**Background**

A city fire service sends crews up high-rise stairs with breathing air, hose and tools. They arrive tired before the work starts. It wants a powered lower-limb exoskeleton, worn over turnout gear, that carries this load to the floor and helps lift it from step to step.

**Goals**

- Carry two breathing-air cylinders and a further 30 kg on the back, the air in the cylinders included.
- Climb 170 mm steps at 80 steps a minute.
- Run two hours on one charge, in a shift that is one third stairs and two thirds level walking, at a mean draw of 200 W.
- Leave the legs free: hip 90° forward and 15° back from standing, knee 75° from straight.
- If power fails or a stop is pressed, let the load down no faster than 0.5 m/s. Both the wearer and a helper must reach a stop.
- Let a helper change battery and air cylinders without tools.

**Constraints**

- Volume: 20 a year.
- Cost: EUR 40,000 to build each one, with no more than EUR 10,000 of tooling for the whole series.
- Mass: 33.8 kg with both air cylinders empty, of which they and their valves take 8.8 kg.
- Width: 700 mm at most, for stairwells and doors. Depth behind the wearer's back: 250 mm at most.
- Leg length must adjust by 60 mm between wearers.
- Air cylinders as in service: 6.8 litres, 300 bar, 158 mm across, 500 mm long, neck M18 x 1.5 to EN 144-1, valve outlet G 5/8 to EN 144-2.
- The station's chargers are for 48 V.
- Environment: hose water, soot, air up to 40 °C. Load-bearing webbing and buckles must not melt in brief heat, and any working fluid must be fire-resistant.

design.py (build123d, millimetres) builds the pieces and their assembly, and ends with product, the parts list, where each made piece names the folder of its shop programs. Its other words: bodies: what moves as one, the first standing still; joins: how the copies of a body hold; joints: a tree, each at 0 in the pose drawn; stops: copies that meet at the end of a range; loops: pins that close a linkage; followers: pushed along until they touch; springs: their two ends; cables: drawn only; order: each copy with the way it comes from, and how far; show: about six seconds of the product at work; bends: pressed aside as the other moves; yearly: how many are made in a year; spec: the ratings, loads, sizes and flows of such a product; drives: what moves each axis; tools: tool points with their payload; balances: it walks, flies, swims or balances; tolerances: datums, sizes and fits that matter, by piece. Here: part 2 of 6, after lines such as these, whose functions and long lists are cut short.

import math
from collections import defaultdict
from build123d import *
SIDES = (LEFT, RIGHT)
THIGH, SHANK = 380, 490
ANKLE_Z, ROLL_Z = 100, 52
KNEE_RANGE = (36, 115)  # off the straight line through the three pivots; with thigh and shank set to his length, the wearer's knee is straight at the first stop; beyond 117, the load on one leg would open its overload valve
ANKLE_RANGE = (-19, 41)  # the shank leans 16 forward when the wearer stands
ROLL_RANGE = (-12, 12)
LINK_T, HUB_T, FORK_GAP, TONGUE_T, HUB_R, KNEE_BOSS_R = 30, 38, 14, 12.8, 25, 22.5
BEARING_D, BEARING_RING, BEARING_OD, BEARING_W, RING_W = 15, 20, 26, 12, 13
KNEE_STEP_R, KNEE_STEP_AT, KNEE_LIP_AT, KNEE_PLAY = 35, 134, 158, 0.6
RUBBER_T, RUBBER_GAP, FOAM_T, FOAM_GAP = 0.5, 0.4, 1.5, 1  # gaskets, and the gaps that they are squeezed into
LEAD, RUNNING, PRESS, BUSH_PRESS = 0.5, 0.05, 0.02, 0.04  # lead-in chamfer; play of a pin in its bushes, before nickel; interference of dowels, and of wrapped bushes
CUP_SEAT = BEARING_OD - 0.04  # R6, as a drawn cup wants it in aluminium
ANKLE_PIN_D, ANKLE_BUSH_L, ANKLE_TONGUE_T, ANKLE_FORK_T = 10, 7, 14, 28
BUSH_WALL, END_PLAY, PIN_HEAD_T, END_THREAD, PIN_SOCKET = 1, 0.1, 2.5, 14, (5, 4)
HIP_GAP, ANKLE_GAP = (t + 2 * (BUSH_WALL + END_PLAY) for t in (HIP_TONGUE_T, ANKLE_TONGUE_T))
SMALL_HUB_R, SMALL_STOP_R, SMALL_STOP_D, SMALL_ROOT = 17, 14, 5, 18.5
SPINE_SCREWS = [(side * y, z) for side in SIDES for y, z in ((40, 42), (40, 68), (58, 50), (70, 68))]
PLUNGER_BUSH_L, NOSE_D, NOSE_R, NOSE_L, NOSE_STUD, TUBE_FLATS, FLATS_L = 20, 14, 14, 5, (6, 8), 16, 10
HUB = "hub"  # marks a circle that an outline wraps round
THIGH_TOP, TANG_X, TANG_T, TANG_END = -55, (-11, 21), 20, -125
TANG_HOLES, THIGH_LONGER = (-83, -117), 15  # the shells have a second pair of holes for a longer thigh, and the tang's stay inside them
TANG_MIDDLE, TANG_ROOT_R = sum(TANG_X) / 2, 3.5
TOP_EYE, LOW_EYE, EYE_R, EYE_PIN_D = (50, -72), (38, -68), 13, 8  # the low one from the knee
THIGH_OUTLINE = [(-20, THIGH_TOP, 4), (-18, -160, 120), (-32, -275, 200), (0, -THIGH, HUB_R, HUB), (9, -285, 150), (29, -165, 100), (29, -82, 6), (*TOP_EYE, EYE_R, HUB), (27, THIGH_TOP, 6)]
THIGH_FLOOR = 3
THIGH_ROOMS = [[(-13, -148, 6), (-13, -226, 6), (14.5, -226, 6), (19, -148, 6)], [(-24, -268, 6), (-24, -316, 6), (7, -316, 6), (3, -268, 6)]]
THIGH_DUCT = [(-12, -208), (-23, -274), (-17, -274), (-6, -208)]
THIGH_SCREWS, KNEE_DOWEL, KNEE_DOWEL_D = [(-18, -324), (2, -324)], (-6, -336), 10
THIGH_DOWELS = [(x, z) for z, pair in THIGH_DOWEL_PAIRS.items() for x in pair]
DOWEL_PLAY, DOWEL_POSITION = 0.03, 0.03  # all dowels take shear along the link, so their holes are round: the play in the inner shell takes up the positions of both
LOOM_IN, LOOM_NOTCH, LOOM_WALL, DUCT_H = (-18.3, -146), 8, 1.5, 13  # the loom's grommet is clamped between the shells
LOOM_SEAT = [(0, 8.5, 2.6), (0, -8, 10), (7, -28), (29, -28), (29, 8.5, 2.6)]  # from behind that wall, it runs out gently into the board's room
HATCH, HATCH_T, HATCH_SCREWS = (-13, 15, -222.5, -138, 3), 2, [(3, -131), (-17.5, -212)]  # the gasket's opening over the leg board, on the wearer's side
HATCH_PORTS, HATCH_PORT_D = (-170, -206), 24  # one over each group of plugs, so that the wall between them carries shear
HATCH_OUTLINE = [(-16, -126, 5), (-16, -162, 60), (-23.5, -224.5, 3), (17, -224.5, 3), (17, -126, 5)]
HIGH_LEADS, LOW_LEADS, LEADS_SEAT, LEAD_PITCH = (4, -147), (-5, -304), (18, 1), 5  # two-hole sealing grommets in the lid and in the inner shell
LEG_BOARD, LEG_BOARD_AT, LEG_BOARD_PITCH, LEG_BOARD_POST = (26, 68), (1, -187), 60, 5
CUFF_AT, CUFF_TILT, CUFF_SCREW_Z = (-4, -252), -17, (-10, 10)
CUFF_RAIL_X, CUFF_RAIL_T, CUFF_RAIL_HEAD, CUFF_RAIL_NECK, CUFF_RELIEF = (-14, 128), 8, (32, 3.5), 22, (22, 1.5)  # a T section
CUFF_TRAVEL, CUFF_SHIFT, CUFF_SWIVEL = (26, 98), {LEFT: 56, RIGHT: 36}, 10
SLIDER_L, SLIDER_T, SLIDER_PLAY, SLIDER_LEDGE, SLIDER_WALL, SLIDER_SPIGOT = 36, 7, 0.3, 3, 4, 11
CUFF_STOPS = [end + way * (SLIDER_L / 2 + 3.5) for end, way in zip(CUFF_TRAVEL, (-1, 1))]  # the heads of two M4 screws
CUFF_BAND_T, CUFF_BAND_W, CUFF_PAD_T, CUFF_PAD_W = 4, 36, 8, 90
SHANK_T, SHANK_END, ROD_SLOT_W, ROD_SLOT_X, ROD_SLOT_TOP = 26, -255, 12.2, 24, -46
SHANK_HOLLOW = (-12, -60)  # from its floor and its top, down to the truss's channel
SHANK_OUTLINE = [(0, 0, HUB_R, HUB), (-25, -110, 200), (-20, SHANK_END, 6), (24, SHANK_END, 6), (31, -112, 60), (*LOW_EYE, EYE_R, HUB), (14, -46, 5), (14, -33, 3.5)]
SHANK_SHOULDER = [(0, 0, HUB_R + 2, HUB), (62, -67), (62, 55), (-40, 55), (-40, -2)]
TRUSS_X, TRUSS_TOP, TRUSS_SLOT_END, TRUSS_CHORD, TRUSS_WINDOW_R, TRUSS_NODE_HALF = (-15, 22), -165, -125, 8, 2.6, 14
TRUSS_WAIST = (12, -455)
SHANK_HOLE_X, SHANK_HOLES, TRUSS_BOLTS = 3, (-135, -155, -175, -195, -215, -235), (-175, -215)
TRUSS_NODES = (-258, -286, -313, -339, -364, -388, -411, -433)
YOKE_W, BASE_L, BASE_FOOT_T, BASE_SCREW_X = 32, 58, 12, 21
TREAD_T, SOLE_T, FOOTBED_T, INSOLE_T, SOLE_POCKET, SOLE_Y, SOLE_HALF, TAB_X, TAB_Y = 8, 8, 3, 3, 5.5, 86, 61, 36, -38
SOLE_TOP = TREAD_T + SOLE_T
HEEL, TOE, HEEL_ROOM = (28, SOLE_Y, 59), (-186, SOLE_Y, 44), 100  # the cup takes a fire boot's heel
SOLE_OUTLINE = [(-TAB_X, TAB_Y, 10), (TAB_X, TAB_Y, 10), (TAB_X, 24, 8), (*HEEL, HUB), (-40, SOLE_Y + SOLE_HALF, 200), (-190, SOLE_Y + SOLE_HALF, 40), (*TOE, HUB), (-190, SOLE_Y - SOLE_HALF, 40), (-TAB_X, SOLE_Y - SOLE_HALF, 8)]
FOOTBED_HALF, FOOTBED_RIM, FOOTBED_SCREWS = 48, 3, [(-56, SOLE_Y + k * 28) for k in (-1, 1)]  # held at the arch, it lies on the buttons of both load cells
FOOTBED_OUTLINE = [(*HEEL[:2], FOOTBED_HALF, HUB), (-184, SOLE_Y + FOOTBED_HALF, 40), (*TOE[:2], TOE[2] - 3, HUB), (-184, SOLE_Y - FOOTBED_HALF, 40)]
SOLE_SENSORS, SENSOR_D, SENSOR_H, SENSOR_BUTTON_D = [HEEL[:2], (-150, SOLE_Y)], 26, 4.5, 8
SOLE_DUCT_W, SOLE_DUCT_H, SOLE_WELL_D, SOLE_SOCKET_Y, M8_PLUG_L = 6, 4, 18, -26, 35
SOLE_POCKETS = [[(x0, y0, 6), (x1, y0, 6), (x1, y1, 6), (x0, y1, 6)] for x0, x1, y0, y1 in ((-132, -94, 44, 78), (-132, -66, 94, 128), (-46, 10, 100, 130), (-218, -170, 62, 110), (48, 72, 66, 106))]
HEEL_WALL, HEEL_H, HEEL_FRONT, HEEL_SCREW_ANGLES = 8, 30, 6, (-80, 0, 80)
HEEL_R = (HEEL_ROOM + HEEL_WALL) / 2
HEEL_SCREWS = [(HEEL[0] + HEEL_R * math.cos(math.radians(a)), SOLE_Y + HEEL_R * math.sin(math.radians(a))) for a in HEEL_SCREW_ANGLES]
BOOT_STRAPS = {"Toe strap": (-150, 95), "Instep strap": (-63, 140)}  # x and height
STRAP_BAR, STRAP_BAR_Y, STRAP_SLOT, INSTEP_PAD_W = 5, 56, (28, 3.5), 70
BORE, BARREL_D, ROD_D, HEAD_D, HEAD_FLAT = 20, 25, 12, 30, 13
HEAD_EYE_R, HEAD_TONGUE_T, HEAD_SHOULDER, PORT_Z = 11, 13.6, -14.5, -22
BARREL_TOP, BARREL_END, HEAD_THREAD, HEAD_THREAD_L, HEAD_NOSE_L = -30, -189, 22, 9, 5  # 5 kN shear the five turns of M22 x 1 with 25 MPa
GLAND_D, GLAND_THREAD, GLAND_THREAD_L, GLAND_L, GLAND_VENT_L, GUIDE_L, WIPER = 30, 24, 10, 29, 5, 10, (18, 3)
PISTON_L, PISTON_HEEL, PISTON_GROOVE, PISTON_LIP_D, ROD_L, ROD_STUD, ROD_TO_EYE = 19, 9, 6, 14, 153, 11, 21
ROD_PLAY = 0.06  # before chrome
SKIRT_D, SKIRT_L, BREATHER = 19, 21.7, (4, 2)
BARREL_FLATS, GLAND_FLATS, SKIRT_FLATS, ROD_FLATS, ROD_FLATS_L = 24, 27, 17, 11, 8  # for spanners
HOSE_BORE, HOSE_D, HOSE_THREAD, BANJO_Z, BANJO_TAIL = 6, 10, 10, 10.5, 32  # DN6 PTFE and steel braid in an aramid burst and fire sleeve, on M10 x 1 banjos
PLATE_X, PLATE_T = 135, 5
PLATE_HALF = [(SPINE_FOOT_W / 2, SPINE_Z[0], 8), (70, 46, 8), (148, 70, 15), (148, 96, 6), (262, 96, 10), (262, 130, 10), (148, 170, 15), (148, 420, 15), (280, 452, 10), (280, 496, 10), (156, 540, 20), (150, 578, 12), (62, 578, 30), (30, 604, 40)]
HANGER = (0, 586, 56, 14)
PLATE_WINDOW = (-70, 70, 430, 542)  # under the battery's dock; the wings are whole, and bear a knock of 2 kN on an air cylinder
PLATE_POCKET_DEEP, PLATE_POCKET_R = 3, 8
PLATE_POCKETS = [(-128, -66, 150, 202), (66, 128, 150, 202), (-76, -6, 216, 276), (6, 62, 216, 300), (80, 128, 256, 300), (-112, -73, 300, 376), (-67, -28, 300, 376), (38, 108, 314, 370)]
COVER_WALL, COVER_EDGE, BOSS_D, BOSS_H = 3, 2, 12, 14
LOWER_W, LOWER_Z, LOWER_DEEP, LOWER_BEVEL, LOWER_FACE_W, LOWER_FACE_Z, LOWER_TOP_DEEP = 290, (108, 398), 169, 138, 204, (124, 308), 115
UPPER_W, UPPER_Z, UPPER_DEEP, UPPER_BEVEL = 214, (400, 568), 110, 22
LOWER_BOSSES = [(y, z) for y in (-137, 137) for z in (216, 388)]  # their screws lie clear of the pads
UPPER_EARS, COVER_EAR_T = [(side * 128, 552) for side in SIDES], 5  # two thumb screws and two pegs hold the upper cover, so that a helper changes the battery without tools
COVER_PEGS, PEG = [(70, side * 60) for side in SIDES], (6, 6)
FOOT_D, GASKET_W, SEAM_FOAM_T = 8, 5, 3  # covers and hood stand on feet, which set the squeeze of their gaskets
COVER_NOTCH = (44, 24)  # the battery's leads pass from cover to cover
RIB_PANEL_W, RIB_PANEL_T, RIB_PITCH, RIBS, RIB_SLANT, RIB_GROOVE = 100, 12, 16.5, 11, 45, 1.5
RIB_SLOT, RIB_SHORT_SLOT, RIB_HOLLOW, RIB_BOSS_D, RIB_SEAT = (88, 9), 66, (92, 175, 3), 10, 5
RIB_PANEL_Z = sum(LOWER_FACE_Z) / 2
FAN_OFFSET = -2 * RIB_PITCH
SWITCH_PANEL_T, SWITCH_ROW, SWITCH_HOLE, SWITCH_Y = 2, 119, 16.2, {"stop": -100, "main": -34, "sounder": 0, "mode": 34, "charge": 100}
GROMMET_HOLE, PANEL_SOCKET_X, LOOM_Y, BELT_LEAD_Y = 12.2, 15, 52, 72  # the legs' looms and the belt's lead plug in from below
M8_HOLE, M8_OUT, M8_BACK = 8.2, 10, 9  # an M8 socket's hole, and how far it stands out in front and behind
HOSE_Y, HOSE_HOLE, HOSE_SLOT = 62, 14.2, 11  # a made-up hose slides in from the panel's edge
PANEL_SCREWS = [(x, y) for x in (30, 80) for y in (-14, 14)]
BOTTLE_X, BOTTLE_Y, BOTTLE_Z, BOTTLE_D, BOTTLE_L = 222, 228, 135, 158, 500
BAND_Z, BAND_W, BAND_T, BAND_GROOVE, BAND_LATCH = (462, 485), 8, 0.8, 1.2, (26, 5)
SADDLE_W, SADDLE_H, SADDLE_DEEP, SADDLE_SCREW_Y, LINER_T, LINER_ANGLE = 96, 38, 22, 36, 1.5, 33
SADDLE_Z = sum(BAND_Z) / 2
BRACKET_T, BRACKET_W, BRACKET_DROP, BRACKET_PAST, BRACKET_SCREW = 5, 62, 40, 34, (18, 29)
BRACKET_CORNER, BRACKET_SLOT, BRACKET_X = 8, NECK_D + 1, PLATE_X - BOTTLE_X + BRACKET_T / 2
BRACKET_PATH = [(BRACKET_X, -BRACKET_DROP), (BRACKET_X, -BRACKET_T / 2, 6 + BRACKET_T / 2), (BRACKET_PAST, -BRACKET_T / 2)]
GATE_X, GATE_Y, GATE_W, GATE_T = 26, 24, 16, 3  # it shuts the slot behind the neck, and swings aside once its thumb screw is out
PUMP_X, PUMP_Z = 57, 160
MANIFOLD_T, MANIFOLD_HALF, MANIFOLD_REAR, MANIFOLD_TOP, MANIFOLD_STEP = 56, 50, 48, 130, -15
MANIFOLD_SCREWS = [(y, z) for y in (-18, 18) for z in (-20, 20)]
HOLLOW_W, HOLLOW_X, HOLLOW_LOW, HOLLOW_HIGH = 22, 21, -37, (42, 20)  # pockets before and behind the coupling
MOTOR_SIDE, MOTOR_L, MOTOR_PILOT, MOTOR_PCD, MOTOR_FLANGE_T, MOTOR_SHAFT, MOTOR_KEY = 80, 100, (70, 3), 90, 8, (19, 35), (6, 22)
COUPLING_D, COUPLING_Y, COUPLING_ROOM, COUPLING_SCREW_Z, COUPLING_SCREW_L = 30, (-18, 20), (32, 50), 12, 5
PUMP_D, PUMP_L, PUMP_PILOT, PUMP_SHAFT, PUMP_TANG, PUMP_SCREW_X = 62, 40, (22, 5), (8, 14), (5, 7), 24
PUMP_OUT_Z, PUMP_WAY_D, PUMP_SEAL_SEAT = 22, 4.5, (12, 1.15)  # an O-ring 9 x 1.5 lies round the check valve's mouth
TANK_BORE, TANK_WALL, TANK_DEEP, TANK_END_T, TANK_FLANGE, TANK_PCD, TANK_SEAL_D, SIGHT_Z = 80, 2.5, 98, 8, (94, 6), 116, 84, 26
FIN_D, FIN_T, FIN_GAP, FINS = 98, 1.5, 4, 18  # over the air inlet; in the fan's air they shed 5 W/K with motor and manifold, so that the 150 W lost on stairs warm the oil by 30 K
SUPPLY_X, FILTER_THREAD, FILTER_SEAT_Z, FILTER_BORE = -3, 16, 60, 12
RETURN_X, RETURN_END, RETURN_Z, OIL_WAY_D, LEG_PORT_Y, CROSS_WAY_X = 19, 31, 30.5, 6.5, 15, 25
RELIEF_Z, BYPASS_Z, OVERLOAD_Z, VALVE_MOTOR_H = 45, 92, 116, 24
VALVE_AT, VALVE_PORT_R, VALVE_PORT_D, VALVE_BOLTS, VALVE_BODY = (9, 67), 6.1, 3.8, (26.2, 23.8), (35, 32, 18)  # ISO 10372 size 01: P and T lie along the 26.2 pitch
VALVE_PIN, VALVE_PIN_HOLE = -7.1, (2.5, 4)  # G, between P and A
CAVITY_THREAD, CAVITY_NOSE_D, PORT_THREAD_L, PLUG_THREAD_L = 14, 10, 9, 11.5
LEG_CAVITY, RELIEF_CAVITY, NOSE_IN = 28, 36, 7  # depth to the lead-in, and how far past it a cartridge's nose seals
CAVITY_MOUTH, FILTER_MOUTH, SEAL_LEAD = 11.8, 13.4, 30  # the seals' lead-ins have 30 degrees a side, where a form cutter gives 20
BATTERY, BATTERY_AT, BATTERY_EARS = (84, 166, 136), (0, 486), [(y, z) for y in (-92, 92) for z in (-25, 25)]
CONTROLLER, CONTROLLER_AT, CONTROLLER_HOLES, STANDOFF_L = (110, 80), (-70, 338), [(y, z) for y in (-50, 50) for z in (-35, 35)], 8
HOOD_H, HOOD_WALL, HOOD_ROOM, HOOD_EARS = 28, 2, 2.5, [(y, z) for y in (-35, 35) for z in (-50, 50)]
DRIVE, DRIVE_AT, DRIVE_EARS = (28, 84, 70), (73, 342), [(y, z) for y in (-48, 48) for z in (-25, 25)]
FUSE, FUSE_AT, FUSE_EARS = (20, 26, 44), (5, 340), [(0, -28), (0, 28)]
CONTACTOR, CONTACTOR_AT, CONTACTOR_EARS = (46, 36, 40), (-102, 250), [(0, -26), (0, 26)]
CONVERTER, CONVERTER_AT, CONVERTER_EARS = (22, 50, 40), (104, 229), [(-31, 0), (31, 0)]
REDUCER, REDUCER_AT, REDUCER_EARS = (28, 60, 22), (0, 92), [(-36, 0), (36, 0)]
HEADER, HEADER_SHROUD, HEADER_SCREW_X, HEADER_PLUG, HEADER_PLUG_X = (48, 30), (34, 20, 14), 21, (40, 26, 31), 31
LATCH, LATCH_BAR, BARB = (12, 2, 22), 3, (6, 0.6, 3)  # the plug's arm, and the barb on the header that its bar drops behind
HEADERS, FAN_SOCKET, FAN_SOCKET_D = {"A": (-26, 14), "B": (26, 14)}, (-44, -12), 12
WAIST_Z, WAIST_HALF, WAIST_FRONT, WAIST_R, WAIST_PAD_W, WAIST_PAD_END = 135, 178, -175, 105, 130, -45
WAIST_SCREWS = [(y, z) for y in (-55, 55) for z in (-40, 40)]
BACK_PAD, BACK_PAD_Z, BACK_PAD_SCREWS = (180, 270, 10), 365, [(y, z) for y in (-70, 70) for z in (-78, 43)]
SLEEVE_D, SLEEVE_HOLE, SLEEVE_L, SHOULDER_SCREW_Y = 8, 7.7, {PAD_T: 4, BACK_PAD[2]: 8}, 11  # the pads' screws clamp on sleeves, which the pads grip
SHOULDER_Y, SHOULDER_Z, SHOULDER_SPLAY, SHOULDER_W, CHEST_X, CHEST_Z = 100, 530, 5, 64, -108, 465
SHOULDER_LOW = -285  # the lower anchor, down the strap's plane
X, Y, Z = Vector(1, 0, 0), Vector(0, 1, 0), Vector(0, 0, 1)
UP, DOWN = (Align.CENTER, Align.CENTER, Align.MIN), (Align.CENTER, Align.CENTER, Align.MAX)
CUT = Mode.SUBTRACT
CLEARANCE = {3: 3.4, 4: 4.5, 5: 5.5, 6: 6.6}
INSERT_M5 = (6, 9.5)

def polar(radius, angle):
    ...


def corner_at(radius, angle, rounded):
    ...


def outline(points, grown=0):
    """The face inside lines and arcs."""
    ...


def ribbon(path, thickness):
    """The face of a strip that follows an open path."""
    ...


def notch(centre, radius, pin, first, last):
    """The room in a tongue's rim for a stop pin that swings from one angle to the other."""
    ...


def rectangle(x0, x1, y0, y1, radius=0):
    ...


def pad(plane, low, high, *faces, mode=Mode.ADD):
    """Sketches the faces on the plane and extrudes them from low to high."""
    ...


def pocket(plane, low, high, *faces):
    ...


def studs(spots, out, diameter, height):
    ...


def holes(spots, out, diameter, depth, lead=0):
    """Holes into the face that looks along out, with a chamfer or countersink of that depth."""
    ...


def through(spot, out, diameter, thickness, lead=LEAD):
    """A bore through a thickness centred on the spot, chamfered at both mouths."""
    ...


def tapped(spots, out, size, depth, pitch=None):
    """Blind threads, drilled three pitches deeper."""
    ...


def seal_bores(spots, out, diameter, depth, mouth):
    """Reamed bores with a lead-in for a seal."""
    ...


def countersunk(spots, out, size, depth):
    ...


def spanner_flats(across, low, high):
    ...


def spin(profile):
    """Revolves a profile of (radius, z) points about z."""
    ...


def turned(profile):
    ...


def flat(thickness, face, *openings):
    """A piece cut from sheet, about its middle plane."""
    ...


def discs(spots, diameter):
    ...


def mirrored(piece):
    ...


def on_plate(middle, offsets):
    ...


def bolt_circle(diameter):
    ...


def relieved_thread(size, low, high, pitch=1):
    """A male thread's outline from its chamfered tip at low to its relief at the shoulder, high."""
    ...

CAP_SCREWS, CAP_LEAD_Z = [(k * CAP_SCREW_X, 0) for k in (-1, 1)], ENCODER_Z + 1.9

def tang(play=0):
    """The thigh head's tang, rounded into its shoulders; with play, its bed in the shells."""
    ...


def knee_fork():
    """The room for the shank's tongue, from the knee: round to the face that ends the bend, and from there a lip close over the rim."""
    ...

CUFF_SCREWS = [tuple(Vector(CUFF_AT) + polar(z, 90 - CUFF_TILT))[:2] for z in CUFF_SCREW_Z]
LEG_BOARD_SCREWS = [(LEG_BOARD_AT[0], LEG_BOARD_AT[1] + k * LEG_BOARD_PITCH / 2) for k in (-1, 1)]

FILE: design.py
def thigh_shell(outer):
    """One half of the hollow thigh link, on the -y side of its parting face, which is closed with flange sealant."""
    half, cheek = LINK_T / 2, FORK_GAP / 2
    room, fit, (loom_x, loom_z) = half - THIGH_FLOOR, -PRESS if outer else DOWEL_PLAY, LOOM_IN
    at = lambda spots, depth: [(x, -depth, z) for x, z in spots]
    with BuildPart() as part:
        with BuildSketch(Plane.XZ):
            add(outline(THIGH_OUTLINE))
        extrude(amount=half)
        chamfer(part.faces().sort_by(Axis.Y)[0].outer_wire().edges(), 2)
        studs(at([(0, -THIGH)], half), -Y, 2 * KNEE_BOSS_R, HUB_T / 2 - half)
        pocket(Plane.XZ, 0, cheek, Pos(0, -THIGH) * knee_fork(), rectangle(TOP_EYE[0] - 15, 90, -100, 0))
        pocket(Plane.XZ, 0, TANG_T / 2, tang(play=0.1))
        pocket(Plane.XZ, 0, room, *map(outline, THIGH_ROOMS))
        pocket(Plane.XZ, 0, DUCT_H / 2, outline(THIGH_DUCT), Pos(loom_x + LOOM_WALL, loom_z) * outline(LOOM_SEAT))
        holes([(loom_x - LOOM_WALL, 0, loom_z)], -X, LOOM_NOTCH, 3 * LOOM_WALL)
        holes(at([(0, -THIGH)], HUB_T / 2), -Y, CUP_SEAT, HUB_T / 2, LEAD)
        holes(at([TOP_EYE], half), -Y, EYE_PIN_D, half, LEAD)
        holes(at([KNEE_DOWEL], 0), Y, KNEE_DOWEL_D + fit, half, 0.3)
        holes(at(THIGH_DOWELS, 0), Y, 5 + fit, 10, 0.3)
        holes(at([(TANG_MIDDLE, z + longer) for z in TANG_HOLES for longer in (0, THIGH_LONGER)], half), -Y, CLEARANCE[6], half)
        if outer:
            studs(at(LEG_BOARD_SCREWS, room), Y, 7, LEG_BOARD_POST)
            holes(at(LEG_BOARD_SCREWS, room - LEG_BOARD_POST), Y, 3, half)  # M3
            tapped(at(THIGH_SCREWS, 0), Y, 4, 9)
            tapped(at(CUFF_SCREWS, 0), Y, 5, 10)
        else:
            holes(at([(x, -THIGH) for x, _ in CAP_SCREWS], HUB_T / 2), -Y, 3, HUB_T / 2)  # M3
            holes(at(THIGH_SCREWS, half), -Y, CLEARANCE[4], half)
            holes(at(THIGH_SCREWS, half), -Y, 8, 6)
            holes(at(CUFF_SCREWS, half), -Y, CLEARANCE[5], half)
            holes(at([HIGH_LEADS, LOW_LEADS], half), -Y, GROMMET_HOLE, half)
            holes(at([HIGH_LEADS, LOW_LEADS], half), -Y, *LEADS_SEAT)
            holes(at([(LEG_BOARD_AT[0], z) for z in HATCH_PORTS], half), -Y, HATCH_PORT_D, THIGH_FLOOR)
            holes(at(HATCH_SCREWS, half), -Y, 3, half)  # M3
    return part.part


def make_left_outer_thigh():
    return thigh_shell(outer=True)


def make_left_inner_thigh():
    return mirrored(thigh_shell(outer=False))


def make_right_outer_thigh():
    return mirrored(thigh_shell(outer=True))


def make_right_inner_thigh():
    return thigh_shell(outer=False)


def make_hatch_lid():
    """Turned over, it serves the other leg."""
    with BuildPart() as part:
        pad(Plane.XY, -HATCH_T / 2, HATCH_T / 2, outline(HATCH_OUTLINE))
        holes([(x, y, HATCH_T / 2) for x, y in HATCH_SCREWS], Z, CLEARANCE[3], HATCH_T)
        holes([(*HIGH_LEADS, HATCH_T / 2)], Z, GROMMET_HOLE, HATCH_T)
    return part.part


def make_hatch_gasket():
    return flat(FOAM_T, outline(HATCH_OUTLINE), rectangle(*HATCH), *discs(HATCH_SCREWS, CLEARANCE[3]))


def make_cuff_block():
    """The cuff's rail, from its screws in the thigh link, with x to the rear and z toward the link; it is relieved beside the cylinder."""
    (front, rear), thick, (high, head), (relief_x, relief) = CUFF_RAIL_X, CUFF_RAIL_T, CUFF_RAIL_HEAD, CUFF_RELIEF
    with BuildPart() as part:
        pad(Plane.XY, 0, thick, rectangle(front, rear, -high / 2, high / 2, 4))
        pocket(Plane.XY, thick - relief, thick, rectangle(relief_x, 2 * rear, -high, high))
        pocket(Plane.XY, head, thick, *(rectangle(CUFF_TRAVEL[0] - SLIDER_L / 2 - 4, 2 * rear, side * CUFF_RAIL_NECK / 2, side * high, 3.5) for side in SIDES))
        countersunk([(0, z, 0) for z in CUFF_SCREW_Z], -Z, 5, thick)
        holes([(x, 0, 0) for x in CUFF_STOPS], -Z, 4, thick)  # M4
    return part.part


def make_cuff_slider():
    """From the rail's face. Its lips reach round the rail's head; the band swivels on its spigot, between two ledges"""
    (high, head), play, half, swivel = CUFF_RAIL_HEAD, SLIDER_PLAY, SLIDER_L / 2, math.radians(CUFF_SWIVEL)
    ledge, top = CUFF_BAND_W / 2 / math.cos(swivel) + half * math.tan(swivel), SLIDER_T + CUFF_BAND_T + play
    with BuildPart() as part:
        pad(Plane.YZ, -half, half, rectangle(-ledge - SLIDER_LEDGE, ledge + SLIDER_LEDGE, 0, SLIDER_T + SLIDER_LEDGE, 1))
        pad(Plane.YZ, -half, half, rectangle(-high / 2 - play - SLIDER_WALL, high / 2 + play + SLIDER_WALL, CUFF_RELIEF[1] - CUFF_RAIL_T, SLIDER_T, 1))
        pocket(Plane.YZ, -half, half, rectangle(-ledge, ledge, SLIDER_T, top))
        pocket(Plane.YZ, -half, half, rectangle(-high / 2 - play, high / 2 + play, -head - play, play))
        pocket(Plane.YZ, -half, half, rectangle(-CUFF_RAIL_NECK / 2 - play, CUFF_RAIL_NECK / 2 + play, -CUFF_RAIL_T, 0))
        studs([(0, 0, SLIDER_T)], Z, SLIDER_SPIGOT, top - SLIDER_T)
        holes([(0, 0, top)], Z, INSERT_M5[0], top)
    return part.part


# ---------------------------------------------------------------- knee cylinder inside

HEAD_NOSE = BARREL_TOP - HEAD_THREAD_L - HEAD_NOSE_L
HEAD_PROFILE = [(0, HEAD_NOSE), (BORE / 2 - 0.5, HEAD_NOSE), (BORE / 2 - 0.03, HEAD_NOSE + 0.5), (BORE / 2 - 0.03, HEAD_NOSE + 1.3), (8.85, HEAD_NOSE + 1.3), (8.85, HEAD_NOSE + 3.3), (BORE / 2 - 0.03, HEAD_NOSE + 3.3),
                (BORE / 2 - 0.03, HEAD_NOSE + HEAD_NOSE_L + 1), *relieved_thread(HEAD_THREAD, HEAD_NOSE + HEAD_NOSE_L + 1, BARREL_TOP), (HEAD_D / 2 - LEAD, BARREL_TOP), (HEAD_D / 2, BARREL_TOP + LEAD), (HEAD_D / 2, HEAD_EYE_R + 1), (0, HEAD_EYE_R + 1)]


def make_cylinder_head():
    with BuildPart() as part:
        spin(HEAD_PROFILE)
        pad(Plane.XY, HEAD_NOSE, HEAD_D, rectangle(-HEAD_D, HEAD_FLAT, -HEAD_FLAT, HEAD_FLAT), mode=Mode.INTERSECT)  # seats of the three ports
        pocket(Plane.XY, HEAD_SHOULDER, HEAD_D, rectangle(-HEAD_D, HEAD_D, -HEAD_D, HEAD_D))
        pad(Plane.XZ, -HEAD_TONGUE_T / 2, HEAD_TONGUE_T / 2, outline([(-HEAD_EYE_R, HEAD_SHOULDER), (HEAD_EYE_R, HEAD_SHOULDER), (0, 0, HEAD_EYE_R, HUB)]))
        through((0, 0, 0), Y, EYE_PIN_D + 2 * BUSH_WALL, HEAD_TONGUE_T)
        for out, size in ((X, 8), (Y, HOSE_THREAD), (-Y, HOSE_THREAD)):
            holes([out * HEAD_FLAT + Z * PORT_Z], out, size, PORT_THREAD_L - 0.5)  # M8 x 1, M10 x 1
            holes([out * HEAD_FLAT + Z * PORT_Z], out, size - 1, HEAD_FLAT)
        holes([(0, 0, HEAD_NOSE)], -Z, HOSE_BORE, PORT_Z - HEAD_NOSE)
    return part.part


def make_barrel():
    r, thread_end, shoulder = BORE / 2, BARREL_TOP - HEAD_THREAD_L, BARREL_END + GLAND_THREAD_L + 1
    with BuildPart() as part:
        spin([(r + 0.6, BARREL_END), *relieved_thread(GLAND_THREAD, BARREL_END, shoulder), (BARREL_D / 2, shoulder), (BARREL_D / 2, BARREL_TOP),
              (HEAD_THREAD / 2, BARREL_TOP), (HEAD_THREAD / 2, thread_end + 0.5), (r + 0.5, thread_end + 0.5), (r, thread_end - 0.8), (r, BARREL_END + 1.6)])
        spanner_flats(BARREL_FLATS, shoulder, shoulder + FLATS_L)  # below the seal's travel
    return part.part


def make_gland():
    """From the face that seats on the barrel's end."""
    end, r = GLAND_THREAD_L - GLAND_L, GLAND_D / 2
    with BuildPart() as part:
        spin([(0, end), (r - 1.5, end), (r, end + 1.5), (r, GLAND_THREAD_L - LEAD), (r - LEAD, GLAND_THREAD_L), (0, GLAND_THREAD_L)])
        holes([(0, 0, GLAND_THREAD_L)], Z, GLAND_THREAD, GLAND_THREAD_L)  # M24 x 1
        holes([(0, 0, 2)], Z, GLAND_THREAD + 0.4, 2)
        holes([(0, 0, 0)], Z, 16, GLAND_VENT_L)
        holes([(0, 0, 0)], Z, ROD_D + 2 * BUSH_WALL, -end)
        holes([(0, 0, end)], -Z, WIPER[0], WIPER[1], LEAD)
        holes([(r, 0, -GLAND_VENT_L / 2)], X, 1.5, r)  # the rod side breathes through a sintered filter
        holes([(r, 0, -GLAND_VENT_L / 2)], X, BREATHER[0], BREATHER[1] + 1)
        spanner_flats(GLAND_FLATS, end, end + FLATS_L)
    return part.part


def make_piston():
    """From the face that seats on the rod's shoulder. Its thread is blind, so that no oil passes the seal, which is stretched over the lip into its groove."""
    r, root, lip, groove_end = (BORE - 0.06) / 2, ROD_SEAL_ID / 2, PISTON_LIP_D / 2, PISTON_HEEL + PISTON_GROOVE
    with BuildPart() as part:
        spin([(0, -SKIRT_L), (SKIRT_D / 2, -SKIRT_L), (SKIRT_D / 2, 0), (r, LEAD), (r, PISTON_HEEL), (root, PISTON_HEEL), (root, groove_end), (lip, groove_end), (lip, groove_end + 1), (root, PISTON_L), (0, PISTON_L)])
        holes([(0, 0, -SKIRT_L)], -Z, ROD_D + 0.2, SKIRT_L)
        spanner_flats(SKIRT_FLATS, -SKIRT_L, FLATS_L - SKIRT_L)
        tapped([(0, 0, 0)], -Z, 8, ROD_STUD + 1, 1)
    return part.part


def make_piston_rod():
    r = (ROD_D - ROD_PLAY) / 2
    with BuildPart() as part:
        spin([(0, -ROD_L), (r - 0.8, -ROD_L), (r, 2 - ROD_L), (r, 0), *relieved_thread(8, ROD_STUD, 0)[::-1], (0, ROD_STUD)])
        tapped([(0, 0, -ROD_L)], -Z, 8, 24)
        spanner_flats(ROD_FLATS, -ROD_L, ROD_FLATS_L - ROD_L)  # they stay outside the wiper
    return part.part


# ---------------------------------------------------------------- shank, ankle and foot

def make_shank():
    """Its tongue's rim is round, and steps down at the face that ends the bend."""
    half, step = SHANK_T / 2, KNEE_STEP_AT - KNEE_RANGE[1]
    with BuildPart() as part:
        with BuildSketch(Plane.XZ):
            add(outline([*SHANK_OUTLINE, (0, 0, KNEE_STEP_R, HUB), corner_at(KNEE_STEP_R + 0.4, step, 2), corner_at(HUB_R + 0.4, step, 3.2)]))
        extrude(amount=half, both=True)
        for low, high in ((TONGUE_T / 2, half), (-half, -TONGUE_T / 2)):
            pocket(Plane.XZ, low, high, outline(SHANK_SHOULDER))
        pocket(Plane.YZ, ROD_SLOT_X, 70, rectangle(-ROD_SLOT_W / 2, ROD_SLOT_W / 2, TRUSS_TOP, ROD_SLOT_TOP))
        pocket(Plane.YZ, SHANK_HOLLOW[0], 70, rectangle(-ROD_SLOT_W / 2, ROD_SLOT_W / 2, TRUSS_TOP, SHANK_HOLLOW[1], 5.5))
        slot = ANKLE_TONGUE_T / 2 + 0.05
        pocket(Plane.YZ, TRUSS_X[0], 70, outline([(slot, SHANK_END - 10), (0, TRUSS_SLOT_END, slot, HUB), (-slot, SHANK_END - 10)]))
        through((0, 0, 0), Y, BEARING_D, TONGUE_T)
        through((LOW_EYE[0], 0, LOW_EYE[1]), Y, EYE_PIN_D, SHANK_T)
        holes([(SHANK_HOLE_X, half, z) for z in SHANK_HOLES], Y, 6.2, SHANK_T)  # four lengths of shank
    return part.part


def truss_edge(rear, z, inset=0):
    """The x of the truss's front or rear edge where it tapers."""
    way = 1 if rear else -1
    return TRUSS_X[rear] + (way * TRUSS_WAIST[0] - TRUSS_X[rear]) * (z - SHANK_END) / (TRUSS_WAIST[1] - SHANK_END) - way * inset


def make_shank_truss():
    (front, rear), (waist, waist_z), nodes = TRUSS_X, TRUSS_WAIST, TRUSS_NODES
    with BuildPart() as part:
        with BuildSketch(Plane.XZ):
            add(outline([(front, TRUSS_TOP, 5), (front, SHANK_END, 100), (-waist, waist_z, 60), (0, -SHANK, SMALL_HUB_R, HUB), (waist, waist_z, 60), (rear, SHANK_END, 100), (rear, TRUSS_TOP, 5)]))
            add(notch((0, -SHANK), SMALL_STOP_R, SMALL_STOP_D, 270 - ANKLE_RANGE[1], 270 - ANKLE_RANGE[0]), mode=CUT)
            for k in range(len(nodes) - 2):  # triangles between the diagonals, on the front and the rear chord in turn
                inset, on_rear = TRUSS_CHORD + TRUSS_WINDOW_R, k % 2
                corners = [(truss_edge(on_rear, nodes[k], inset), nodes[k] - TRUSS_NODE_HALF), (truss_edge(on_rear, nodes[k + 2], inset), nodes[k + 2] + TRUSS_NODE_HALF), (truss_edge(1 - on_rear, nodes[k + 1], inset), nodes[k + 1])]
                add(outline([(*corner, TRUSS_WINDOW_R, HUB) for corner in corners[::-1 if on_rear else 1]]), mode=CUT)
        extrude(amount=ANKLE_TONGUE_T / 2, both=True)
        through((0, 0, -SHANK), Y, ANKLE_PIN_D + 2 * BUSH_WALL, ANKLE_TONGUE_T)
        holes([(SHANK_HOLE_X, ANKLE_TONGUE_T / 2, z) for z in TRUSS_BOLTS], Y, 6.2, ANKLE_TONGUE_T)
    return part.part


def make_ankle_yoke():
    """A fork for the shank above, and a tongue for the base below, square to it."""
    roll, half, wide = ROLL_Z - ANKLE_Z, ANKLE_FORK_T / 2, YOKE_W / 2
    shoulder = roll + SMALL_ROOT
    with BuildPart() as part:
        with BuildSketch(Plane.XZ):
            add(outline([(-wide, shoulder), (wide, shoulder), (0, 0, wide, HUB)]))
        extrude(amount=half, both=True)
        with BuildSketch(Plane.YZ):
            with Locations((0, roll)):
                Circle(SMALL_HUB_R)
            add(rectangle(-half, half, roll, shoulder))
            add(rectangle(-half, half, 2 * roll, shoulder), mode=Mode.INTERSECT)
            add(notch((0, roll), SMALL_STOP_R, SMALL_STOP_D, 270 + ROLL_RANGE[0], 270 + ROLL_RANGE[1]), mode=CUT)
        extrude(amount=ANKLE_TONGUE_T / 2, both=True)
        pocket(Plane.YZ, -YOKE_W, YOKE_W, rectangle(-ANKLE_GAP / 2, ANKLE_GAP / 2, -SMALL_ROOT - 2, YOKE_W, 3.5))
        through((0, 0, 0), Y, ANKLE_PIN_D, ANKLE_FORK_T)
        through((0, 0, -SMALL_STOP_R), Y, SMALL_STOP_D - PRESS, ANKLE_FORK_T, 0.3)
        through((0, 0, roll), X, ANKLE_PIN_D + 2 * BUSH_WALL, ANKLE_TONGUE_T)
    return part.part


def make_ankle_base():
    """From the roll axis."""
    floor, half, gap = SOLE_TOP - ROLL_Z, ANKLE_FORK_T / 2, ANKLE_GAP / 2
    foot = floor + BASE_FOOT_T
    with BuildPart() as part:
        with BuildSketch(Plane.XZ):
            add(outline([(-BASE_L / 2, floor), (BASE_L / 2, floor), (BASE_L / 2, foot, 4), (half, foot, 3.5), (half, half), (gap, half), (gap, -SMALL_ROOT - 2, 3.5), (-gap, -SMALL_ROOT - 2, 3.5), (-gap, half), (-half, half), (-half, foot, 3.5), (-BASE_L / 2, foot, 4)]))
        extrude(amount=half, both=True)
        pad(Plane.YZ, -BASE_L, BASE_L, outline([(-half, floor), (half, floor), (0, 0, half, HUB)]), mode=Mode.INTERSECT)
        through((0, 0, 0), X, ANKLE_PIN_D, ANKLE_FORK_T)
        through((0, 0, -SMALL_STOP_R), X, SMALL_STOP_D - PRESS, ANKLE_FORK_T, 0.3)
        holes([(k * BASE_SCREW_X, 0, floor) for k in (-1, 1)], -Z, 6, BASE_FOOT_T + 2)  # M6
    return part.part


def strap_bars(inside, outside, radius=0):
    """At each of the four bars, a window from so far inside its middle to so far outside."""
    half = STRAP_SLOT[0] / 2
    return [rectangle(x - half, x + half, SOLE_Y + k * (STRAP_BAR_Y + inside), SOLE_Y + k * (STRAP_BAR_Y + outside), radius) for x, _ in BOOT_STRAPS.values() for k in (-1, 1)]


def make_left_sole_plate():
    """The load cells lie in its top, under the footbed; their leads drop through a well and run under it to the socket on the ankle's tab."""
    bar, slot, duct = STRAP_BAR / 2, STRAP_BAR / 2 + STRAP_SLOT[1], SOLE_DUCT_W / 2
    with BuildPart() as part:
        with BuildSketch():
            add(outline(SOLE_OUTLINE))
            add(strap_bars(-slot, -bar, 1.6) + strap_bars(bar, 4 * bar, 1.6), mode=CUT)
        extrude(amount=SOLE_T)
        pocket(Plane.XY, 0, SOLE_T - STRAP_BAR, *strap_bars(-slot, 4 * bar, 1.6))
        pocket(Plane.XY, 0, SOLE_POCKET, *map(outline, SOLE_POCKETS))
        pocket(Plane.XY, 0, SOLE_DUCT_H, rectangle(-duct, duct, SOLE_SOCKET_Y, SOLE_Y))
        pocket(Plane.XY, SOLE_T - SENSOR_H, SOLE_T, *discs(SOLE_SENSORS, SENSOR_D + 0.4), rectangle(SOLE_SENSORS[1][0], SOLE_SENSORS[0][0], SOLE_Y - duct, SOLE_Y + duct))
        holes([(0, SOLE_Y, 0)], -Z, SOLE_WELL_D, SOLE_T)
        holes([(0, SOLE_SOCKET_Y, 0)], -Z, 8, SOLE_T)  # M8 x 0.5
        countersunk([(k * BASE_SCREW_X, 0, 0) for k in (-1, 1)], -Z, 6, SOLE_T)
        countersunk([(x, y, 0) for x, y in HEEL_SCREWS], -Z, 3, SOLE_T)
        holes([(x, y, 0) for x, y in FOOTBED_SCREWS], -Z, 4, SOLE_T)  # M4
    return part.part


def make_right_sole_plate():
    return mirrored(make_left_sole_plate())


def make_tread():
    """Turned over, it serves the right foot."""
    with BuildPart() as part:
        with BuildSketch():
            add(outline(SOLE_OUTLINE))
            with Locations(*[(x, SOLE_Y + k * 24) for x in (-195, -172, -120, -100, -80, -30, -10, 10) for k in (-1, 1)]):
                SlotOverall(26, 8, rotation=90, mode=CUT)  # grip
            with Locations(*[(k * BASE_SCREW_X, 0) for k in (-1, 1)]):
                Circle(7, mode=CUT)  # the ankle base's screws come out through these
            with Locations(*[Pos(Vector(spot) + polar(5, angle)) * Rot(0, 0, angle) for spot, angle in zip(HEEL_SCREWS, HEEL_SCREW_ANGLES)]):
                SlotOverall(18, 8, mode=CUT)  # and the heel cup's
        extrude(amount=TREAD_T / 2, both=True)
    return part.part


def make_footbed():
    return flat(FOOTBED_T, outline(FOOTBED_OUTLINE), *discs(FOOTBED_SCREWS, CLEARANCE[4]))


def make_footbed_gasket():
    """Soft sponge, which keeps grit from under the footbed."""
    return flat(FOAM_T, outline(FOOTBED_OUTLINE), outline(FOOTBED_OUTLINE, -FOOTBED_RIM))


def make_insole():
    return flat(INSOLE_T, outline(FOOTBED_OUTLINE), *discs(FOOTBED_SCREWS, 10))


def make_heel_cup():
    """From the middle of the heel."""
    r, front = HEEL_R, HEEL_FRONT - HEEL[0]
    with BuildPart() as part:
        with BuildSketch():
            add(ribbon([(front, -r), (0, 0, r, HUB), (front, r)], HEEL_WALL))
        extrude(amount=HEEL_H)
        chamfer(part.edges().filter_by(Axis.Y).group_by(Axis.Z)[-1].group_by(Axis.X)[0], 12)
        holes([(x - HEEL[0], y - SOLE_Y, 0) for x, y in HEEL_SCREWS], -Z, 4, 10)  # M3 inserts
    return part.part


# ---------------------------------------------------------------- back frame and covers

def shoulder_frame(side):
    """The plane of a shoulder strap, in the back's frame: x to the rear, y up the strap."""
    return Pos(0, side * SHOULDER_Y, SHOULDER_Z) * Rot(90 + side * SHOULDER_SPLAY, 0, 0)


SHOULDER_SCREWS = [tuple((shoulder_frame(side) * Pos(0, y, z)).position)[1:] for side in SIDES for y, z in ((0, -SHOULDER_SCREW_Y), (0, SHOULDER_SCREW_Y), (SHOULDER_LOW, 0))]

PLATE_THREADS = {3: on_plate(CONTROLLER_AT, CONTROLLER_HOLES),
                 4: [*on_plate(BATTERY_AT, BATTERY_EARS), *on_plate(DRIVE_AT, DRIVE_EARS), *on_plate(FUSE_AT, FUSE_EARS), *on_plate(CONTACTOR_AT, CONTACTOR_EARS), *on_plate(CONVERTER_AT, CONVERTER_EARS), *on_plate(REDUCER_AT, REDUCER_EARS),
                     *on_plate(CONTROLLER_AT, HOOD_EARS)],
                 5: [*SHOULDER_SCREWS, *UPPER_EARS, *on_plate((0, WAIST_Z), WAIST_SCREWS), *on_plate((0, BACK_PAD_Z), BACK_PAD_SCREWS), *((side * BOTTLE_Y + k * BRACKET_SCREW[0], BOTTLE_Z - BRACKET_SCREW[1]) for side in SIDES for k in (-1, 1))]}
PLATE_COUNTERSINKS = {4: LOWER_BOSSES,
                      5: [*SPINE_SCREWS, *on_plate((0, PUMP_Z), MANIFOLD_SCREWS), *((side * BOTTLE_Y + k * SADDLE_SCREW_Y, SADDLE_Z) for side in SIDES for k in (-1, 1))]}


def make_back_plate():
    with BuildPart() as part:
        with BuildSketch(Plane.YZ):
            add(outline(PLATE_HALF + [(-y, z, r) for y, z, r in PLATE_HALF[::-1]]))
            with Locations(HANGER[:2]):
                SlotOverall(*HANGER[2:], mode=CUT)
            add(rectangle(*PLATE_WINDOW, 12), mode=CUT)
        extrude(amount=-PLATE_T)
        pocket(Plane.YZ, -PLATE_POCKET_DEEP, 0, *(rectangle(*limits, PLATE_POCKET_R) for limits in PLATE_POCKETS))
        for size, spots in PLATE_THREADS.items():
            holes([(0, y, z) for y, z in spots], X, size, PLATE_T)
        for size, spots in PLATE_COUNTERSINKS.items():
            countersunk([(-PLATE_T, y, z) for y, z in spots], -X, size, PLATE_T)
    return part.part


def cover_body(side_view, plan, wall=0):
    """What lies inside both views, which are open toward the plate; with a wall, the room inside."""
    with BuildPart() as body:
        with BuildSketch(Plane.XZ):
            add(outline(side_view))
            if wall:
                offset(amount=-wall, kind=Kind.INTERSECTION)
        extrude(amount=LOWER_W, both=True)
        with BuildSketch():
            add(outline(plan))
            if wall:
                offset(amount=-wall, kind=Kind.INTERSECTION)
        extrude(amount=2 * UPPER_Z[1], mode=Mode.INTERSECT)
        if not wall:
            fillet(body.edges(), COVER_EDGE)
        split(bisect_by=Plane.YZ.offset(FOAM_GAP))
    return body.part


FAN_SCREWS = [(y * 2.5 * RIB_PITCH, z * 2.5 * RIB_PITCH + FAN_OFFSET) for y in (-1, 1) for z in (-1, 1)]


def make_lower_cover():
    (low, high), half, face, inside = LOWER_Z, LOWER_W / 2, LOWER_FACE_W / 2, LOWER_W / 2 - COVER_WALL
    side_view = [(-10, low), (LOWER_BEVEL, low), (LOWER_DEEP, LOWER_FACE_Z[0]), (LOWER_DEEP, LOWER_FACE_Z[1]), (LOWER_TOP_DEEP, high), (-10, high)]
    plan = [(-10, -half), (LOWER_BEVEL, -half), (LOWER_DEEP, -face), (LOWER_DEEP, face), (LOWER_BEVEL, half), (-10, half)]
    with BuildPart() as part:
        add(cover_body(side_view, plan))
        add(cover_body(side_view, plan, COVER_WALL), mode=CUT)
        pocket(Plane.XY, low, low + SWITCH_PANEL_T + 0.3, rectangle(-1, LOWER_BEVEL - 3, -inside, inside))  # the switch panel lies under the ledge that is left
        pocket(Plane.XY, low, low + 2 * COVER_WALL, rectangle(-1, LOWER_BEVEL - 5, 5 - inside, inside - 5))
        pad(Plane.XY, low + SWITCH_PANEL_T + 0.3, low + 5, *(rectangle(FOAM_GAP, LOWER_BEVEL - 5, side * (inside - 5), side * (inside + 1)) for side in SIDES))
        pocket(Plane.XY, high - COVER_WALL, high, rectangle(-1, COVER_NOTCH[1], -COVER_NOTCH[0] / 2, COVER_NOTCH[0] / 2))
        studs([(FOAM_GAP, y, z) for y, z in LOWER_BOSSES], X, BOSS_D, BOSS_H)
        studs([(0, y, z) for y, z in LOWER_BOSSES], X, FOOT_D, FOAM_GAP)
        holes([(0, y, z) for y, z in LOWER_BOSSES], -X, 5, 10)  # M4 inserts
        studs([(x, y, high) for x, y in COVER_PEGS], Z, *PEG)
        holes([(LOWER_DEEP, 0, RIB_PANEL_Z + FAN_OFFSET)], X, FAN_BORE, COVER_WALL)
        holes([(LOWER_DEEP, y, RIB_PANEL_Z + z) for y, z in FAN_SCREWS], X, CLEARANCE[4], COVER_WALL)
    return part.part


def upper_plan(front, inset=0):
    half, deep, bevel = UPPER_W / 2 - inset, UPPER_DEEP - inset, UPPER_BEVEL - 0.6 * inset
    return [(front, -half), (deep - bevel, -half), (deep, bevel - half), (deep, half - bevel), (deep - bevel, half), (front, half)]


def make_upper_cover():
    low, high = UPPER_Z
    side_view = [(-10, low), (UPPER_DEEP + 10, low), (UPPER_DEEP + 10, high), (-10, high)]
    with BuildPart() as part:
        add(cover_body(side_view, upper_plan(-10)))
        for y, z in UPPER_EARS:
            pad(Plane.YZ, FOAM_GAP, COVER_EAR_T, outline([(y, z, 10, HUB), (0, z, 10, HUB)]))
        add(cover_body(side_view, upper_plan(-10), COVER_WALL), mode=CUT)
        pocket(Plane.XY, low, low + COVER_WALL, rectangle(-1, COVER_NOTCH[1], -COVER_NOTCH[0] / 2, COVER_NOTCH[0] / 2))
        studs([(0, y, z) for y, z in UPPER_EARS], X, BOSS_D, FOAM_GAP)
        holes([(COVER_EAR_T, y, z) for y, z in UPPER_EARS], X, CLEARANCE[5], COVER_EAR_T)
        holes([(x, y, low) for x, y in COVER_PEGS], -Z, PEG[0] + 0.5, COVER_WALL)
    return part.part


def make_cover_gasket():
    """Between the plate and the rims of both covers"""
    out = (GASKET_W - COVER_WALL) / 2
    lower, upper, low, seam, top = LOWER_W / 2 + out, UPPER_W / 2 + out, LOWER_Z[0] + COVER_WALL, LOWER_Z[1] + out, UPPER_Z[1] + out
    half = [(lower, low), (lower, seam, 3), (upper, seam), (upper, top, 3)]
    return flat(FOAM_T, outline(half + [(-y, *rest) for y, *rest in half[::-1]]), rectangle(GASKET_W - lower, lower - GASKET_W, 0, seam - GASKET_W),
                rectangle(GASKET_W - upper, upper - GASKET_W, UPPER_Z[0] + GASKET_W - out, top - GASKET_W))


def make_seam_gasket():
    """Between the two covers, round their notches and pegs."""
    return flat(SEAM_FOAM_T, outline(upper_plan(FOAM_T, COVER_EDGE)), outline(upper_plan(0, COVER_EDGE + GASKET_W)))


def round_controller(room):
    x, y = (size / 2 + room for size in CONTROLLER)
    return rectangle(-x, x, -y, y, room)


def shroud(play=0):
    x, y = (size / 2 + play for size in HEADER_SHROUD[:2])
    return rectangle(-x, x, -y, y, 3 + play)


HEADER_SCREWS = [(x + k * HEADER_SCREW_X, y) for x, y in HEADERS.values() for k in (-1, 1)]


def make_controller_hood():
    """It keeps the cooling air's water and soot from the board. The sockets seal against its underside, and no lead passes it"""
    with BuildPart() as part:
        pad(Plane.XY, FOAM_GAP, HOOD_H, round_controller(HOOD_ROOM + HOOD_WALL))
        pad(Plane.XY, FOAM_GAP, COVER_EAR_T, *(outline([(x, y, 5, HUB), (x, y / 2, 5, HUB)]) for x, y in HOOD_EARS))
        pocket(Plane.XY, 0, HOOD_H - HOOD_WALL, round_controller(HOOD_ROOM))
        studs([(x, y, 0) for x, y in HOOD_EARS], Z, FOOT_D, FOAM_GAP)
        holes([(x, y, COVER_EAR_T) for x, y in HOOD_EARS], Z, CLEARANCE[4], COVER_EAR_T)
        pocket(Plane.XY, HOOD_H - HOOD_WALL, HOOD_H, *(Pos(spot) * shroud(BARB[1] + 0.2) for spot in HEADERS.values()))
        for spots, hole in ((HEADER_SCREWS, CLEARANCE[3]), ([FAN_SOCKET], M8_HOLE + 0.3)):
            holes([(x, y, HOOD_H) for x, y in spots], Z, hole, HOOD_WALL)
    return part.part


def make_hood_gasket():
    return flat(FOAM_T, round_controller(HOOD_ROOM + HOOD_WALL + 1), round_controller(HOOD_ROOM - 1))


RIB_SLOTS = {y: RIB_SHORT_SLOT if any(abs(y - z) < 1 for _, z in FAN_SCREWS) else RIB_SLOT[0] for y in ((k - RIBS / 2) * RIB_PITCH for k in range(1, RIBS))}


def louvre_plane(y):
    """Square to a slot, at the middle of the ribs' depth."""
    return Plane(Pos(0, y, (RIB_HOLLOW[2] + RIB_PANEL_T) / 2) * Rot(RIB_SLANT, 0, 0))


LOUVRE_REACH = (RIB_PANEL_T - RIB_HOLLOW[2]) / 2 / math.cos(math.radians(RIB_SLANT)) + RIB_SLOT[1] / 2 * math.tan(math.radians(RIB_SLANT)) + 0.2


def make_ribbed_panel():
    """Lying on its back, which is hollow, so that the fan's air spreads behind the ribs."""
    wide, high, deep = RIB_HOLLOW
    with BuildPart() as part:
        Box(RIB_PANEL_W, RIBS * RIB_PITCH, RIB_PANEL_T, align=UP)
        with BuildSketch():
            RectangleRounded(wide, high, 3.5)
            with Locations(*[(x + math.copysign(RIB_BOSS_D, x), y) for x, y in FAN_SCREWS]):
                SlotCenterToCenter(2 * RIB_BOSS_D, RIB_BOSS_D, mode=CUT)
            fillet(vertices().filter_by(lambda v: abs(v.X) > wide / 2 - 0.1 and any(abs(v.Y - y) < RIB_BOSS_D / 2 + 0.1 for _, y in FAN_SCREWS)), 2.6)
        extrude(amount=deep, mode=CUT)
        for y, length in RIB_SLOTS.items():
            with BuildSketch(louvre_plane(y)):
                SlotOverall(length, RIB_SLOT[1])
            extrude(amount=LOUVRE_REACH, both=True, mode=CUT)
            pocket(louvre_plane(y), RIB_GROOVE, 2 * LOUVRE_REACH, rectangle(-RIB_PANEL_W, RIB_PANEL_W, -RIB_SLOT[1] / 2, RIB_SLOT[1]))  # the ribs run out at both edges
        screws = [(x, y, RIB_PANEL_T) for x, y in FAN_SCREWS]
        holes(screws, Z, 8.5, RIB_PANEL_T - RIB_SEAT)
        holes(screws, Z, CLEARANCE[4], RIB_PANEL_T)
    return part.part


HOSE_GROMMETS = [(SWITCH_ROW, side * HOSE_Y) for side in SIDES]
PANEL_SOCKETS = [("Loom", -LOOM_Y), ("Loom", LOOM_Y), ("Belt", BELT_LEAD_Y)]


def make_switch_panel():
    half = LOWER_W / 2 - COVER_WALL - 0.5
    with BuildPart() as part:
        with BuildSketch():
            add(rectangle(0.5, LOWER_BEVEL - 3.5, -half, half, 2))
            with Locations(*[(x, side * 85) for x in range(32, 96, 8) for side in SIDES]):
                SlotOverall(80, 5, rotation=90, mode=CUT)  # air in
            add([rectangle(x, LOWER_DEEP, y - HOSE_SLOT / 2, y + HOSE_SLOT / 2) for x, y in HOSE_GROMMETS], mode=CUT)
        extrude(amount=SWITCH_PANEL_T)
        holes([(SWITCH_ROW, y, 0) for y in SWITCH_Y.values()], -Z, SWITCH_HOLE, SWITCH_PANEL_T)
        for spots, hole in ((HOSE_GROMMETS, HOSE_HOLE), ([(PANEL_SOCKET_X, y) for _, y in PANEL_SOCKETS], M8_HOLE)):
            holes([(x, y, 0) for x, y in spots], -Z, hole, SWITCH_PANEL_T)
        holes([(x, y, 0) for x, y in PANEL_SCREWS], -Z, CLEARANCE[4], SWITCH_PANEL_T)
    return part.part


def make_saddle():
    """From the air cylinder's axis; the two bands run in grooves behind it."""
    back = PLATE_X - BOTTLE_X
    with BuildPart() as part:
        with BuildSketch():
            add(rectangle(back, back + SADDLE_DEEP, -SADDLE_W / 2, SADDLE_W / 2, 4))
            Circle(BOTTLE_D / 2 + LINER_T, mode=CUT)
        extrude(amount=SADDLE_H / 2, both=True)
        pocket(Plane.YZ, back, back + BAND_GROOVE, *(rectangle(-SADDLE_W, SADDLE_W, z - SADDLE_Z - BAND_W / 2 - 0.4, z - SADDLE_Z + BAND_W / 2 + 0.4) for z in BAND_Z))
        holes([(back, k * SADDLE_SCREW_Y, 0) for k in (-1, 1)], -X, 5, SADDLE_DEEP)  # M5
    return part.part


def make_neck_bracket():
    """From the middle of the air cylinder's collar, which stands on it."""
    back, half, slot = PLATE_X - BOTTLE_X, BRACKET_W / 2, BRACKET_SLOT / 2
    with BuildPart() as part:
        with BuildSketch(Plane.XZ):
            add(ribbon(BRACKET_PATH, BRACKET_T))
        extrude(amount=half, both=True)
        fillet(part.edges().filter_by(Axis.Z).group_by(Axis.X)[-1], BRACKET_CORNER)
        pocket(Plane.XY, -BRACKET_T, 0, outline([(2 * BRACKET_PAST, slot), (0, 0, slot, HUB), (2 * BRACKET_PAST, -slot)]))
        holes([(back + BRACKET_T, k * BRACKET_SCREW[0], -BRACKET_SCREW[1]) for k in (-1, 1)], X, CLEARANCE[5], BRACKET_T)
        holes([(GATE_X, k * GATE_Y, 0) for k in (-1, 1)], Z, 5, BRACKET_T)  # M5
    return part.part


def make_neck_gate():
    """Turned over, it serves the other side."""
    return flat(GATE_T, outline([(0, k * GATE_Y, GATE_W / 2, HUB) for k in (-1, 1)]), *discs([(0, -GATE_Y)], SLEEVE_D + 0.3), *discs([(0, GATE_Y)], CLEARANCE[5]))


# ---------------------------------------------------------------- hydraulic unit

VALVE_SCREWS = [(VALVE_AT[0] + x * VALVE_BOLTS[0] / 2, VALVE_AT[1] + z * VALVE_BOLTS[1] / 2) for x in (-1, 1) for z in (-1, 1)]


def make_manifold():
    """Motor on the left, pump and tank on the right. Oil rises from the pump through check valve and filter to both servo valves, and falls back down the return gallery.

    Each leg's way has a bypass valve and an overload valve of its own to that gallery.
    """
    half, top, rear = MANIFOLD_T / 2, MANIFOLD_TOP, MANIFOLD_REAR
    valve_x, valve_z = VALVE_AT
    with BuildPart() as part:
        with BuildSketch(Plane.XZ):
            add(outline([(-PUMP_X, -MANIFOLD_HALF, 4), (rear, -MANIFOLD_HALF, 14), (rear, top, 2), (MANIFOLD_STEP, top, 2), (MANIFOLD_STEP, MANIFOLD_HALF, 10), (-PUMP_X, MANIFOLD_HALF, 14)]))
        extrude(amount=half, both=True)
        for low, high, end in ((-PUMP_X, -HOLLOW_X, HOLLOW_HIGH[0]), (HOLLOW_X, rear, HOLLOW_HIGH[1])):
            pocket(Plane.YZ, low, high, rectangle(-HOLLOW_W / 2, HOLLOW_W / 2, HOLLOW_LOW, end, 6.5))
        tapped([(-PUMP_X, y, z) for y, z in MANIFOLD_SCREWS], -X, 5, 12)
        tapped([(x - PUMP_X, y, -MANIFOLD_HALF) for x, y in PANEL_SCREWS], -Z, 4, 8)
        # motor side: 80 frame servo flange
        holes([(0, -half, 0)], -Y, MOTOR_PILOT[0], MOTOR_PILOT[1] + 0.5, LEAD)
        holes([(0, -half, 0)], -Y, *COUPLING_ROOM)
        tapped([(p.X, -half, p.Y) for p in bolt_circle(MOTOR_PCD)], -Y, 5, 10)
        # pump side
        holes([(0, half, 0)], Y, PUMP_PILOT[0], 10, LEAD)
        tapped([(k * PUMP_SCREW_X, half, 0) for k in (-1, 1)], Y, 5, 12)
        tapped([(p.X, half, p.Y) for p in bolt_circle(TANK_PCD)], Y, 4, 9)
        with BuildSketch(Plane.XZ.offset(-half)):  # O-ring groove
            Circle(TANK_SEAL_D / 2 + 1.35)
            Circle(TANK_SEAL_D / 2 - 1.35, mode=CUT)
        extrude(amount=1.5, mode=CUT)
        holes([(0, half, PUMP_OUT_Z)], Y, *PUMP_SEAL_SEAT)
        tapped([(0, half, PUMP_OUT_Z)], Y, 8, PORT_THREAD_L + 1, 1)
        holes([(0, half, PUMP_OUT_Z)], Y, PUMP_WAY_D, half)
        holes([(RETURN_X, half, RETURN_Z)], Y, OIL_WAY_D, half)
        # galleries and the legs' ways, from the top
        for x, size, end in ((SUPPLY_X, FILTER_THREAD, FILTER_SEAT_Z), (RETURN_X, CAVITY_THREAD, RETURN_END)):
            holes([(x, 0, top)], Z, size, PLUG_THREAD_L)  # pitch 1.5
            holes([(x, 0, top)], Z, size - 1.5, top - end)
        seal_bores([(SUPPLY_X, 0, FILTER_SEAT_Z)], Z, FILTER_BORE, FILTER_SEAT_Z - PUMP_OUT_Z, FILTER_MOUTH)
        legs = [(valve_x, side * LEG_PORT_Y, top) for side in SIDES]
        tapped(legs, Z, HOSE_THREAD, PORT_THREAD_L, 1)
        holes(legs, Z, OIL_WAY_D, top - valve_z - VALVE_PORT_R + 1)
        # servo valve faces, ISO 10372 size 01: the right leg is on port A and the left on B, and the other one is blind
        holes([(valve_x + k * VALVE_PORT_R, half, valve_z) for k in (-1, 1)], Y, VALVE_PORT_D, MANIFOLD_T)
        for side in SIDES:
            holes([(valve_x, side * half, valve_z + VALVE_PORT_R)], Y * side, VALVE_PORT_D, half - LEG_PORT_Y)
            holes([(valve_x + VALVE_PIN, side * half, valve_z - side * VALVE_PIN)], Y * side, *VALVE_PIN_HOLE)
            tapped([(x, side * half, z) for x, z in VALVE_SCREWS], Y * side, 4, 8)
        # cartridge cavities from the rear: the pump's relief valve, and each leg's bypass and overload valves
        for y, z, deep, end in ((0, RELIEF_Z, RELIEF_CAVITY, SUPPLY_X), *((side * LEG_PORT_Y, z, LEG_CAVITY, valve_x - 2) for side in SIDES for z in (BYPASS_Z, OVERLOAD_Z))):
            holes([(rear, y, z)], X, CAVITY_THREAD, PLUG_THREAD_L)  # pitch 1.5
            holes([(rear, y, z)], X, CAVITY_THREAD - 1.5, deep)
            seal_bores([(rear - deep, y, z)], X, CAVITY_NOSE_D, rear - deep - end, CAVITY_MOUTH)
        # ways from those cavities to the return gallery, and the port of the pressure sensor
        for x, z, size, depth in (*((CROSS_WAY_X, z, HOSE_THREAD, half + LEG_PORT_Y) for z in (BYPASS_Z, OVERLOAD_Z)), (SUPPLY_X, BYPASS_Z, 8, half)):
            tapped([(x, -half, z)], -Y, size, PORT_THREAD_L, 1)
            holes([(x, -half, z)], -Y, OIL_WAY_D, depth)
    return part.part


TANK_END, FIN_GAPS = TANK_DEEP + TANK_END_T, [TANK_FLANGE[1] + k * (FIN_T + FIN_GAP) for k in range(FINS)]
TANK_BLANK_D = 130


def tank_blank():
    r, root, tip = TANK_BORE / 2, TANK_BORE / 2 + TANK_WALL, FIN_D / 2
    fins = [corner for z in FIN_GAPS for corner in ((tip, z), (root, z), (root, z + FIN_GAP), (tip, z + FIN_GAP))][1:]
    return turned([(r + LEAD, 0), (TANK_BLANK_D / 2, 0), (TANK_BLANK_D / 2, TANK_FLANGE[1]), *fins, (tip, TANK_END - LEAD), (tip - LEAD, TANK_END), (0, TANK_END), (0, TANK_DEEP), (r, TANK_DEEP), (r, LEAD)])
